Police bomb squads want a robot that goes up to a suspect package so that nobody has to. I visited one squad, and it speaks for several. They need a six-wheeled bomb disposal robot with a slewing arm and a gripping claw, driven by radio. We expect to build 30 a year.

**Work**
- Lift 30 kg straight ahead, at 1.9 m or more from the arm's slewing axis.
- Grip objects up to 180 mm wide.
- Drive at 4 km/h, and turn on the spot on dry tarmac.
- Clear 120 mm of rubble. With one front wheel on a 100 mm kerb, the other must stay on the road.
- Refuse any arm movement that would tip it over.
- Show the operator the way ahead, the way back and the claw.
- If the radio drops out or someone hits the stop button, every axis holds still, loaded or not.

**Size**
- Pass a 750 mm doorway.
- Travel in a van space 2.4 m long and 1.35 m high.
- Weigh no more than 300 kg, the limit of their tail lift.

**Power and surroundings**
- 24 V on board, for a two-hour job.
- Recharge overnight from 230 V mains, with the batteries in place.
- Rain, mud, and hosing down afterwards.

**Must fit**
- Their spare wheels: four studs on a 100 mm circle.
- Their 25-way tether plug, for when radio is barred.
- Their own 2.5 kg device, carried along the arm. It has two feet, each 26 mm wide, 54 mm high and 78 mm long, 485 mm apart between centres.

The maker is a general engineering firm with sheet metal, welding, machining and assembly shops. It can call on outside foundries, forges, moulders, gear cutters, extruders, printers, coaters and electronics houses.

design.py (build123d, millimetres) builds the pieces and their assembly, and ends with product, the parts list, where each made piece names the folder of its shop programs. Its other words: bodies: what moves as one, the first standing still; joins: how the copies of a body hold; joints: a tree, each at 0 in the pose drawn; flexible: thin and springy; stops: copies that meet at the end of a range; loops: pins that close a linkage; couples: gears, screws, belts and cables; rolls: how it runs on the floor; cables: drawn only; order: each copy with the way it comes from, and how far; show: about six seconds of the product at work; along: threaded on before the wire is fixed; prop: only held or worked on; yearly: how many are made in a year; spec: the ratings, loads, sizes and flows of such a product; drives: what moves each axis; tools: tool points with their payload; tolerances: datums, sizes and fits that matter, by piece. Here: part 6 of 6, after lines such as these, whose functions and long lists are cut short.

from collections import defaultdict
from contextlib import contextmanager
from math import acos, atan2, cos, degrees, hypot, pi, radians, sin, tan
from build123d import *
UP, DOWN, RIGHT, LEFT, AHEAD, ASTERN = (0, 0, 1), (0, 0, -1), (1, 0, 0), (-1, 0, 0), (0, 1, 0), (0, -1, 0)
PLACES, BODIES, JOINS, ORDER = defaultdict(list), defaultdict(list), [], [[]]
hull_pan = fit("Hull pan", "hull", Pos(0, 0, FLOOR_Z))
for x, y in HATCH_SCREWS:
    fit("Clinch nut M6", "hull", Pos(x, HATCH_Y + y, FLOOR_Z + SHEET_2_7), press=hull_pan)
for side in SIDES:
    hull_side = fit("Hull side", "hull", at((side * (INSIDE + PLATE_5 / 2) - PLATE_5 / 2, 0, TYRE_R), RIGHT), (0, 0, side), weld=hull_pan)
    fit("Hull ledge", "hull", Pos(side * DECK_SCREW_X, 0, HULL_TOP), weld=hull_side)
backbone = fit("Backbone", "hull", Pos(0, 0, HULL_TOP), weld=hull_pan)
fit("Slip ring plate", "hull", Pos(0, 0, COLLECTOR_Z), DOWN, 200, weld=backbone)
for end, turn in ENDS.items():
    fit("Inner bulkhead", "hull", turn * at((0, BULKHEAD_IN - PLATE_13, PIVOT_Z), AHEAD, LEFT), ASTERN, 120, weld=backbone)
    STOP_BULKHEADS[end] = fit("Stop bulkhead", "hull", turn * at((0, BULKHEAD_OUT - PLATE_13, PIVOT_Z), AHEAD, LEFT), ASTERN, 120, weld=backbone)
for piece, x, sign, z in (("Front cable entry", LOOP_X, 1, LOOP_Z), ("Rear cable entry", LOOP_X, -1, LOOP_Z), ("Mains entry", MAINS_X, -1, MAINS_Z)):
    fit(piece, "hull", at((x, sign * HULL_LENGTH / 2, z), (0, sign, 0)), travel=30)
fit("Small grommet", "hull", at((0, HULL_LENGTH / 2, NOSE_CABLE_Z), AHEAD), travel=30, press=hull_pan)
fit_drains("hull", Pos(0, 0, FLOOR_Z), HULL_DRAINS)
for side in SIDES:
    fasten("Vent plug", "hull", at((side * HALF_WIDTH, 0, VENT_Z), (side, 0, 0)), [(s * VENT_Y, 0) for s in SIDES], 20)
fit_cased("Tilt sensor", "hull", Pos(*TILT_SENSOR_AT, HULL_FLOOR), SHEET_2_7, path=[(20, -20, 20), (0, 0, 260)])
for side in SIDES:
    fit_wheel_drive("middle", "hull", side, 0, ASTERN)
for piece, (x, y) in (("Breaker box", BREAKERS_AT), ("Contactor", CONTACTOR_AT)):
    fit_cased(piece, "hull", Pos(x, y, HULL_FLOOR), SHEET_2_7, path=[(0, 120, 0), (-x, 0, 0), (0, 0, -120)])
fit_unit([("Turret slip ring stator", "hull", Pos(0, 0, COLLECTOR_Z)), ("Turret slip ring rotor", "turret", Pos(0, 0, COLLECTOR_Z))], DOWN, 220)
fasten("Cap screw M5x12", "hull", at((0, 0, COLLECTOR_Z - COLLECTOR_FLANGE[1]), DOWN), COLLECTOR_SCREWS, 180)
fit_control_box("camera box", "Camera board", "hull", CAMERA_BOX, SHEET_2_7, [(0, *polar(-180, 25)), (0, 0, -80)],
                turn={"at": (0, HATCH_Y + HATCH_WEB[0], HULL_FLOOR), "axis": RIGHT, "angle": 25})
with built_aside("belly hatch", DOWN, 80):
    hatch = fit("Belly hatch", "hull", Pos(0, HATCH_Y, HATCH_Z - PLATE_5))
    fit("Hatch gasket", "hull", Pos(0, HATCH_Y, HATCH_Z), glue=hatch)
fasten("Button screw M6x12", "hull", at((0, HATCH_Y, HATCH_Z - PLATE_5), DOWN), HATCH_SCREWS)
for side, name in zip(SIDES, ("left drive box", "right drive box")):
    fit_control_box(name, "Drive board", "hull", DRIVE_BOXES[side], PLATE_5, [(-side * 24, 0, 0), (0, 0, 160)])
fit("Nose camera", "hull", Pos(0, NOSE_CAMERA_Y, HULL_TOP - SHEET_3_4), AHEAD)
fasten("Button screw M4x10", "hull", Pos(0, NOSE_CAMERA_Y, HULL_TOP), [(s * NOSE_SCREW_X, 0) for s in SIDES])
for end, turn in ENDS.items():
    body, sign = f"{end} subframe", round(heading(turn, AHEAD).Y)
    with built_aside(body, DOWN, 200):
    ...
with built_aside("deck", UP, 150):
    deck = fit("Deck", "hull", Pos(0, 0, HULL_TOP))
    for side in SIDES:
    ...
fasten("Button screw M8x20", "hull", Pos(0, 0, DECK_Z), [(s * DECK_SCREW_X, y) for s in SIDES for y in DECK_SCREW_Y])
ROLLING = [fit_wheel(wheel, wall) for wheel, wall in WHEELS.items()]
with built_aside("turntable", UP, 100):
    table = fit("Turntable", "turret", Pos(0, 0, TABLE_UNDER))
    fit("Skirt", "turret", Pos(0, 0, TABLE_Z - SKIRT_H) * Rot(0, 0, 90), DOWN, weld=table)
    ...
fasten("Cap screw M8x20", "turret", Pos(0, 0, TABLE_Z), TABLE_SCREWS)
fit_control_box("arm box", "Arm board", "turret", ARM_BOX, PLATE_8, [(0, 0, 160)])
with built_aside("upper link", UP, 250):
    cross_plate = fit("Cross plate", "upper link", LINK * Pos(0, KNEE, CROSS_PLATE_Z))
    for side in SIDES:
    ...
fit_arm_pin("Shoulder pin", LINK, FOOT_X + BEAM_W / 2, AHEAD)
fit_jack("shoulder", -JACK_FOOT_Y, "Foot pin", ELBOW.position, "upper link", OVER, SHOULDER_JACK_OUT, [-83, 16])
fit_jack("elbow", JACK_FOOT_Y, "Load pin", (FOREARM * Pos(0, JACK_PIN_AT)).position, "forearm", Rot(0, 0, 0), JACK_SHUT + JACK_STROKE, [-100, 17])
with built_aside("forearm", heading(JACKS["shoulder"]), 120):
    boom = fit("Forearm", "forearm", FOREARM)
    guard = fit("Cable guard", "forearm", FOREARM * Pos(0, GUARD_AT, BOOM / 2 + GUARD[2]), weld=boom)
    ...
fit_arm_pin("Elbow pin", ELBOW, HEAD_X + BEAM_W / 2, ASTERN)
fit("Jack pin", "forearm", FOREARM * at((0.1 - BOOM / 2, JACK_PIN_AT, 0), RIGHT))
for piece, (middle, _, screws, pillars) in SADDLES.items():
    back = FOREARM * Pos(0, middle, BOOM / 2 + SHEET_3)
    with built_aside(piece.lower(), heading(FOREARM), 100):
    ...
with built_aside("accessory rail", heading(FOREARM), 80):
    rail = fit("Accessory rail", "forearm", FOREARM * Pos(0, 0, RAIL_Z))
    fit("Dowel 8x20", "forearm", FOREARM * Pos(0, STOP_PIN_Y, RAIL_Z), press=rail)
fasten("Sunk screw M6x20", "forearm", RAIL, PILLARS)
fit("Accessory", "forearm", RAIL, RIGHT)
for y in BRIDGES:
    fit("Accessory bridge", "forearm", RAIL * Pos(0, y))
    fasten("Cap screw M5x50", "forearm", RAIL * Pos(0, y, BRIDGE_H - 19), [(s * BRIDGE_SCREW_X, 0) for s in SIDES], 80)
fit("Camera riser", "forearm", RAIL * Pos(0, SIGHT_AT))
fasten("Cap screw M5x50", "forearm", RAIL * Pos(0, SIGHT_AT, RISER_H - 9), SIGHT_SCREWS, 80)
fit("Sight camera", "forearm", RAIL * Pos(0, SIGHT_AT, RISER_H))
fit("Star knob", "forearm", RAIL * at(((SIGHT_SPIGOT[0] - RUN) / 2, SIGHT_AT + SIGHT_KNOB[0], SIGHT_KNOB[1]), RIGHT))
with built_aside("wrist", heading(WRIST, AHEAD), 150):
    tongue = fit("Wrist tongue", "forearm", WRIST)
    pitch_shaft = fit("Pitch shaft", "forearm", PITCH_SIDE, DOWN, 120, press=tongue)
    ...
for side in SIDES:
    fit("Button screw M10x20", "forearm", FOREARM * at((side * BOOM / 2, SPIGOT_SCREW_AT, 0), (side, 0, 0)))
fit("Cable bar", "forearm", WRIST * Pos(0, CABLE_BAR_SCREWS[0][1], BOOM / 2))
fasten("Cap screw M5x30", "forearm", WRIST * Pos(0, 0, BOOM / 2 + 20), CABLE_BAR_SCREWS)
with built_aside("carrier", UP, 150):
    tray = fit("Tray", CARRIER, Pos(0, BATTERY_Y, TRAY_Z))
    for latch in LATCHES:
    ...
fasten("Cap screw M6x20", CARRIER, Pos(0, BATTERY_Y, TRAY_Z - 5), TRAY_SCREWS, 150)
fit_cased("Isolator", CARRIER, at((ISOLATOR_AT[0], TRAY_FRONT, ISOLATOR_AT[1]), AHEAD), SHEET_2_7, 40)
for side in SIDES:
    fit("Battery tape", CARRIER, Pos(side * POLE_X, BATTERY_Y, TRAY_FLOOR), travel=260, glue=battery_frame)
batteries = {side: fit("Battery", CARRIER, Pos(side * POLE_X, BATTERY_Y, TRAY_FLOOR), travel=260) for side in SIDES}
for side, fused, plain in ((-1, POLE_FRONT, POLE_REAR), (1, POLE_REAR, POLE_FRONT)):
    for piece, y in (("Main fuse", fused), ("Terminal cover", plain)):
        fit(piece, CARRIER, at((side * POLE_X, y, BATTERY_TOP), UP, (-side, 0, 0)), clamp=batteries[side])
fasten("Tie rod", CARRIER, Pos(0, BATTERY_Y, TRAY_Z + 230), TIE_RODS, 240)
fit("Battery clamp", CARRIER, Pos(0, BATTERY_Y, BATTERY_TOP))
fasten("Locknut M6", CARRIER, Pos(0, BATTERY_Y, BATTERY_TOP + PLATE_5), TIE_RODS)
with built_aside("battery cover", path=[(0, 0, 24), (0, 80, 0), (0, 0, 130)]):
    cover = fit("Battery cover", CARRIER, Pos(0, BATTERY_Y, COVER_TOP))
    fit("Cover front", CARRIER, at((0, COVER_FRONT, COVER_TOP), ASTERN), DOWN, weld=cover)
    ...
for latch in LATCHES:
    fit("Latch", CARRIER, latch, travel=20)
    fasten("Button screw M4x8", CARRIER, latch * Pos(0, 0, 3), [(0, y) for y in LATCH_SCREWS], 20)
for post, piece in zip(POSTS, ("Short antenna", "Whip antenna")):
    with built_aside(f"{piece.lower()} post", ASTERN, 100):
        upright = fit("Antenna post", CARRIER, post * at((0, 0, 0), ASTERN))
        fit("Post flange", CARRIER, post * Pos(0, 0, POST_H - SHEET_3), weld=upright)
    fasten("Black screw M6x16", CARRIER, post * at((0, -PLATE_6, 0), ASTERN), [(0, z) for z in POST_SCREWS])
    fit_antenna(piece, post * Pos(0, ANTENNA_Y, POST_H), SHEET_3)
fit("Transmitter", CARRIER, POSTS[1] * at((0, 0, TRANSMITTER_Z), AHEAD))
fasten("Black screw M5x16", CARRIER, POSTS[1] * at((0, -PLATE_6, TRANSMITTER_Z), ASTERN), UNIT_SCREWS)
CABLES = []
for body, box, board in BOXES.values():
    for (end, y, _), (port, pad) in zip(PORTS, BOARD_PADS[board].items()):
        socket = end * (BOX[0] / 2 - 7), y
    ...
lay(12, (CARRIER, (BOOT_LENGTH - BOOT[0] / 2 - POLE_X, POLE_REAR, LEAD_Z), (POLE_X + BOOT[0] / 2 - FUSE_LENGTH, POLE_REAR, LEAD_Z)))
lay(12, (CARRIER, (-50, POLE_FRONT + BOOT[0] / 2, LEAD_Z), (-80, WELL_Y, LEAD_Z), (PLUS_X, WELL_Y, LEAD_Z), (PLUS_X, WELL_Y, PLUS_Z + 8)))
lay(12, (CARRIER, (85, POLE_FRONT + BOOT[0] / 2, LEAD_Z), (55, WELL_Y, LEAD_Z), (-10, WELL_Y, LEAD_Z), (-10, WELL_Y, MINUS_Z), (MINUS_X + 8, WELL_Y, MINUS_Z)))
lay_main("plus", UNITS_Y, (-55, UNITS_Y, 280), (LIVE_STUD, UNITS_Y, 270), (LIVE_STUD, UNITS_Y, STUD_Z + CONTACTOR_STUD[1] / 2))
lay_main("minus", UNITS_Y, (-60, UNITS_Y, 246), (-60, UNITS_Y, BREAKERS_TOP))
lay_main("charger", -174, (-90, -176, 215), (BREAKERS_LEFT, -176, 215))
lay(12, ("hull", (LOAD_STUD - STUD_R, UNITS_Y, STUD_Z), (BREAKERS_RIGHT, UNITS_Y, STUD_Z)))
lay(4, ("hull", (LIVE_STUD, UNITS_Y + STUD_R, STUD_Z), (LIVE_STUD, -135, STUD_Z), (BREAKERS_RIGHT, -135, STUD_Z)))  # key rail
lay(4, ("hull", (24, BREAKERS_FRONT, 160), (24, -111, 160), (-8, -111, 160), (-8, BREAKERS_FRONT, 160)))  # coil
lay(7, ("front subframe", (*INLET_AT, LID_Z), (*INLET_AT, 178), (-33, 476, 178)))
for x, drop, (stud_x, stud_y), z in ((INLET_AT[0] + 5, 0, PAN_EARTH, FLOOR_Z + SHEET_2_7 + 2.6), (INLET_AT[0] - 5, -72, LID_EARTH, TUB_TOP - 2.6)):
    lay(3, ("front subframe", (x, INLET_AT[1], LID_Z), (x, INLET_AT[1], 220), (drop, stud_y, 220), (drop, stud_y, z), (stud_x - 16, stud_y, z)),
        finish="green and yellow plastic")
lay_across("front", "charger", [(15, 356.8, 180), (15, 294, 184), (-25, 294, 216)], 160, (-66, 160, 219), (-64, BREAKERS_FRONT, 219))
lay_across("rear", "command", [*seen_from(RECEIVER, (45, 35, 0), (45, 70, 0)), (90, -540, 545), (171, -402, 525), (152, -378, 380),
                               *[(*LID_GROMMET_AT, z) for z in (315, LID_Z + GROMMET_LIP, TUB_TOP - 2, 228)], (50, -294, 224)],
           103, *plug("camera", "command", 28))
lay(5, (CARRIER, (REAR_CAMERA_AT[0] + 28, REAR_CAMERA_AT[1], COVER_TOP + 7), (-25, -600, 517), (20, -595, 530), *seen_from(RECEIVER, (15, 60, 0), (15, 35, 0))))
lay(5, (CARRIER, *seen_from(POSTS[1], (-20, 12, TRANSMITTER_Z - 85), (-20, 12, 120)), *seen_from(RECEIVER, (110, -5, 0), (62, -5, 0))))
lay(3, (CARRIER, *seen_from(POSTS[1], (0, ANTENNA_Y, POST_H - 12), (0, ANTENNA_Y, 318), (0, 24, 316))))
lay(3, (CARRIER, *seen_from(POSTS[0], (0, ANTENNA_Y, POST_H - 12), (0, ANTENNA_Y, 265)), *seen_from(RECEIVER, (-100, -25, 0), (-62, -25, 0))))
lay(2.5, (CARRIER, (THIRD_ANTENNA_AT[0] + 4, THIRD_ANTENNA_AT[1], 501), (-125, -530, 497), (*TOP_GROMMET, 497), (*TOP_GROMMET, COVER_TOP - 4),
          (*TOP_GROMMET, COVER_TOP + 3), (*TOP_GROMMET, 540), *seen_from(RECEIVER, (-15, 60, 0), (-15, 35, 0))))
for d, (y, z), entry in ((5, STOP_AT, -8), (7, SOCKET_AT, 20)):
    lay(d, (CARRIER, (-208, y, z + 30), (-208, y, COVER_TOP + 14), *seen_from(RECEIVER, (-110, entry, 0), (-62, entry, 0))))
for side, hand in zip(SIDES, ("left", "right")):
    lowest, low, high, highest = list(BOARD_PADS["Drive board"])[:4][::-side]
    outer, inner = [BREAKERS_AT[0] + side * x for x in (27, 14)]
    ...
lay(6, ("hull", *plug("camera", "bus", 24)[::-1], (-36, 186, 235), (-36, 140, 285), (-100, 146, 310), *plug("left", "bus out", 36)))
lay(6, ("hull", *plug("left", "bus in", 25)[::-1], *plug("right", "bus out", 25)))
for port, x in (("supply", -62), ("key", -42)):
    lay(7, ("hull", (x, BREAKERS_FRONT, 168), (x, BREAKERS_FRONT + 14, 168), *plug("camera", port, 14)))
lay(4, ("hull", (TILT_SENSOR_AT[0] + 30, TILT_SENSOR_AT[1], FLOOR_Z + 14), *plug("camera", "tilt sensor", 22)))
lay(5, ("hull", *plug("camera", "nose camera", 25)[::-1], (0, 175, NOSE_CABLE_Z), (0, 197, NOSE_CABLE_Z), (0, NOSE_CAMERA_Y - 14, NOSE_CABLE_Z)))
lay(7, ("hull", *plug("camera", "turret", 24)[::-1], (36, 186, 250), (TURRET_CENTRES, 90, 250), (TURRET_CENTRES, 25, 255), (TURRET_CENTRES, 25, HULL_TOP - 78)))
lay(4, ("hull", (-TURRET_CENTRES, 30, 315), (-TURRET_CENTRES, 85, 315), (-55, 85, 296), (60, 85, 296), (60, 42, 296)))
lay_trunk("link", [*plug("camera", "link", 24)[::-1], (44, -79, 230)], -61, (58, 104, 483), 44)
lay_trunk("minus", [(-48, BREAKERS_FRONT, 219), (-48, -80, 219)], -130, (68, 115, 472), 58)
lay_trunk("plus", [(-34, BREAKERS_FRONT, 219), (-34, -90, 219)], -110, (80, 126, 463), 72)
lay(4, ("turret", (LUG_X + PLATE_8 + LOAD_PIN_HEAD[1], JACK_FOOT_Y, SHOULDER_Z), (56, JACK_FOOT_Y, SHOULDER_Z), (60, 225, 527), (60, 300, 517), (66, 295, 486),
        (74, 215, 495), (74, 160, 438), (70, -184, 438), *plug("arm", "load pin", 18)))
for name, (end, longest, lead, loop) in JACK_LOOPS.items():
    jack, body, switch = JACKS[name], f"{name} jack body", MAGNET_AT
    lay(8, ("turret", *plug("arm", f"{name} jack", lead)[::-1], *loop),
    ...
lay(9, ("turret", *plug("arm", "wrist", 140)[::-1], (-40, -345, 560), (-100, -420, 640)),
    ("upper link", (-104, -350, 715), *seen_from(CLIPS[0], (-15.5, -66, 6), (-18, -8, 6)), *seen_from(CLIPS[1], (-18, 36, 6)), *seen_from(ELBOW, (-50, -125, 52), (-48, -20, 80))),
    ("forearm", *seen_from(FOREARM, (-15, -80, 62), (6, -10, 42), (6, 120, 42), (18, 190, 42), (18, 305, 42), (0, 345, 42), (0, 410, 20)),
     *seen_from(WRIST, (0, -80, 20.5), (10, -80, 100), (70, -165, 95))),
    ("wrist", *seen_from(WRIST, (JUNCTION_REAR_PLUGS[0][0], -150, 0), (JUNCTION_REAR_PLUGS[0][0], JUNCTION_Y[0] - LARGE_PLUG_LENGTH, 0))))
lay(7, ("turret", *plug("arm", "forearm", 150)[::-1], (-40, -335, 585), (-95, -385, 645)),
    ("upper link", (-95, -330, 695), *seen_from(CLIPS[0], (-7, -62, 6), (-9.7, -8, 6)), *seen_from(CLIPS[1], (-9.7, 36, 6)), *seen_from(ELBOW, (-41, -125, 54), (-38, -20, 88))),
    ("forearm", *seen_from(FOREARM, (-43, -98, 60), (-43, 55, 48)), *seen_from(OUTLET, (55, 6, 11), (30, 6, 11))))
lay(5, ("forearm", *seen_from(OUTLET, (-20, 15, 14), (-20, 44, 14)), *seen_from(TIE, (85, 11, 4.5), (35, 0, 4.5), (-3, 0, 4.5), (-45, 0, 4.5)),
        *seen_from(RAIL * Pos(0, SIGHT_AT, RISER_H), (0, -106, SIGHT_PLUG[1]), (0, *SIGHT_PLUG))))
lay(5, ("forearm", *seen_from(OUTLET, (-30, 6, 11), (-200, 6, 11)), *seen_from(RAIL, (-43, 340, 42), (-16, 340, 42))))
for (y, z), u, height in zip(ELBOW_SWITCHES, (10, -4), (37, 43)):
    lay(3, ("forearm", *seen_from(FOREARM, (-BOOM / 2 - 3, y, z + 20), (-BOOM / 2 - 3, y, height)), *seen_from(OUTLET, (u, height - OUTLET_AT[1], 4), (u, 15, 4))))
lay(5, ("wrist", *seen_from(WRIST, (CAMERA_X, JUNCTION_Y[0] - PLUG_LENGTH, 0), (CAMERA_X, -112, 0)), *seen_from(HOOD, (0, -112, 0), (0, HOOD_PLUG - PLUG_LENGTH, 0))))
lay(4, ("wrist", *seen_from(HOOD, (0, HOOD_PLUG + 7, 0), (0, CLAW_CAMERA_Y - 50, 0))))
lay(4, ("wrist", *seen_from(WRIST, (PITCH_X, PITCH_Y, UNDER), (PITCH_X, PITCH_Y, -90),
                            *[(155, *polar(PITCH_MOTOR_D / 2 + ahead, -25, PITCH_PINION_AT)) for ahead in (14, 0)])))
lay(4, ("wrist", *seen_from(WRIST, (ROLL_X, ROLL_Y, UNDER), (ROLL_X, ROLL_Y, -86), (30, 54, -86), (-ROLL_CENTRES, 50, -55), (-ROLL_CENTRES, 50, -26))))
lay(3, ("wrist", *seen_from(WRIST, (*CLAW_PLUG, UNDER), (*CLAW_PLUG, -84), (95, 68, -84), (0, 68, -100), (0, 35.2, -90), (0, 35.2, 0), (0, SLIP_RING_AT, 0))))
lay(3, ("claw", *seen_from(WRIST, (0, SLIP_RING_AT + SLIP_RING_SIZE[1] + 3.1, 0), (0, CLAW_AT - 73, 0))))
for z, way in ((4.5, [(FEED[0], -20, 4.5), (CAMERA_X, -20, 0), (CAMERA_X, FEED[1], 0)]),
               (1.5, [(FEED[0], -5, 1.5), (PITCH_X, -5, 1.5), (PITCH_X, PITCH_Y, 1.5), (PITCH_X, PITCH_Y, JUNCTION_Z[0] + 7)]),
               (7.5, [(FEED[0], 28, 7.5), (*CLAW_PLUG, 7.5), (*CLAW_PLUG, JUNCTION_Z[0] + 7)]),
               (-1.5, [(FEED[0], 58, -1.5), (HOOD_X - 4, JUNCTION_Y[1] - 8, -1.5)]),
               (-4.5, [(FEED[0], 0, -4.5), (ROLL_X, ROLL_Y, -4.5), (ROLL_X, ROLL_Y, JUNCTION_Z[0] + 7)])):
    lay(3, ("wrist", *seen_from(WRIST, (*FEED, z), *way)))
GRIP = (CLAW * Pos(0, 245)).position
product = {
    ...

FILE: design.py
    # Load chart
    #   Both subframes roll, so the hull stands on its middle tyres and the two pivots. With the arm's own weight in its worst pose
    #   and 4/3 of the load, the robot still stands on them when the ground falls away by 5 degrees
    #   kg at a reach of                1.0 m   1.3 m   1.5 m    2.15 m
    #   within 5 degrees of the nose    30      30      30       30
    #   within 15 degrees               30      30      30       22
    #   within 45 degrees               30      23      18       10
    #   out to abeam                    11      4       0        barred
    #   further round                   6       0       barred   barred
    #   The arm board works the whole moment out from the load pin's two axes, encoders, turret potentiometer and tilt sensor. It keeps
    #   those 5 degrees beyond the slope that it reads, and there stops slewing and reaching out, even with an empty claw
    "tools": [{"on": "Claw plate-1", "at": GRIP, "payload_kg": 30}],
    # Rails
    #   battery        two of 12 V 70 Ah in series, 35 mm2: a 200 A fuse on each one's plus pole, the two-pole key isolator, the contactor's live stud in the hull
    #   24 V drives    behind the 200 A contactor; the controllers keep the sum under 190 A
    #     drive boxes  69 A, 87 A peak each: 90 A breaker, two leads of 16 mm2, two single-pole connectors of 120 A, a board laid out for 90 A
    #     arm box      40 A, 56 A peak: 60 A breaker, two leads of 10 mm2, the turret's slip ring, two connectors of 120 A, a board laid out for 60 A
    #     turret       15 A breaker, 2.5 mm2 to the camera box
    #   24 V key       from the live stud to a 10 A breaker beside it, and by the 6-way connector of 20 A to the camera board's logic, receiver and stop loop
    #   24 V stop loop 5.5 A from the key rail, through the charger's inhibit contact, the stop button and the receiver's watchdog relay. It alone
    #                  feeds the contactor's coil, all eleven brakes, the accessory outlet and the drive boards' logic, so motors that coast cannot
    #                  Two cores of 1 mm2 in the command cable take it from the camera board's stop header to receiver and button, and back
    #   12 V           two converters of 2 A on the camera board: hull (two cameras, transmitter) and arm (two cameras, lamp)
    #   5 V            0.5 A on each board, for its controller, gate drivers and RS-485 transceiver
    #   charging       fused 230 V inlet, earth studs on lid and pan, charger of 28 V 10 A; by through terminals in the breaker box to the 15 A tap
    #                  on the isolator's battery side. It charges with the key out, and holds the stop loop open while it is on the mains
    # Loads, each with its driver and cable
    #   6 wheel motors   23 A, 29 A peak    a MOSFET bridge each on the drive board of its side; 9 mm cable, 4 mm2
    #   6 wheel brakes   0.4 A              low-side switch on the same board; same cable
    #   2 jack motors    16 A, 22 A peak    MOSFET bridges on the arm board; 8 mm cable, with the cores of encoder and limit switches
    #   2 jack brakes    0.4 A              low-side switch on the arm board; same cable
    #   turret motor     6 A, 9 A peak      MOSFET bridge and brake switch on the camera board; 7 mm cable, with the turret switch's cams and potentiometer
    #   pitch motor      3.6 A, 4.5 A peak  DRV8874 and a brake switch on the arm board; 9 mm cable and 17-way connectors of 8 A to the wrist's junction box
    #   roll motor       2.6 A, 3.5 A peak  DRV8874 and a brake switch on the arm board; same cable
    #   claw motor       1.6 A, 3.5 A peak  DRV8874 with an adjustable limit on the arm board; same cable, then the wrist's slip ring
    #   lamp             0.25 A             low-side switch on the arm board; same cable
    #   accessory outlet 24 V 0.5 A         low-side switch on the arm board, off at rest; 7 mm cable to the forearm's outlet box
    #   2 elbow switches 24 V               inputs of the arm board; same cable
    #   4 encoders       24 V, RS-485       absolute, on both jacks and both wrist motors; on the bus, through their motors' cables
    #   load pin, tilt   24 V, RS-485       on the bus; 4 mm cables to the arm box and the camera box
    #   4 cameras        12 V, video pair   terminated, selected and buffered on the camera board for transmitter and tether; the zoom is on the bus
    #   receiver         24 V, RS-485       9 mm command cable and a 17-way connector to the camera box, from where bus and stop loop go on to both drive boxes and the arm box
    "cables": CABLES,
    # Both claw plates are screwed to their base, their dowel holes are reamed through the stack, and the three stay a set
    "tolerances": {"together": [["Claw base", "Claw plate"]]},
    "order": ORDER[0],
    "spec": {"grams": 230000, "size": [None, 680, 1200], "volts": 24, "mates": [["Hub-1", "PCD 100"]],
             "loads": [{"on": f"Finger-{k}", "newtons": 150, "way": DOWN} for k in (1, 2)]},
    "show": [
        {"move": {"roll": 500}, "seconds": 1.2},
        {"move": {"turret": -25, "shoulder jack": 170, "elbow jack": -15, "wrist pitch": -30, "claw": 8}, "seconds": 1.8},
        {"move": {"claw": -10}, "seconds": 0.6},
        {"move": {"shoulder jack": 60, "elbow jack": 130, "wrist pitch": -20, "wrist roll": 180}, "seconds": 1.5},
        {"move": {"turret": 90, "wrist pitch": 45, "roll": 0}, "seconds": 1.6},
    ],
}
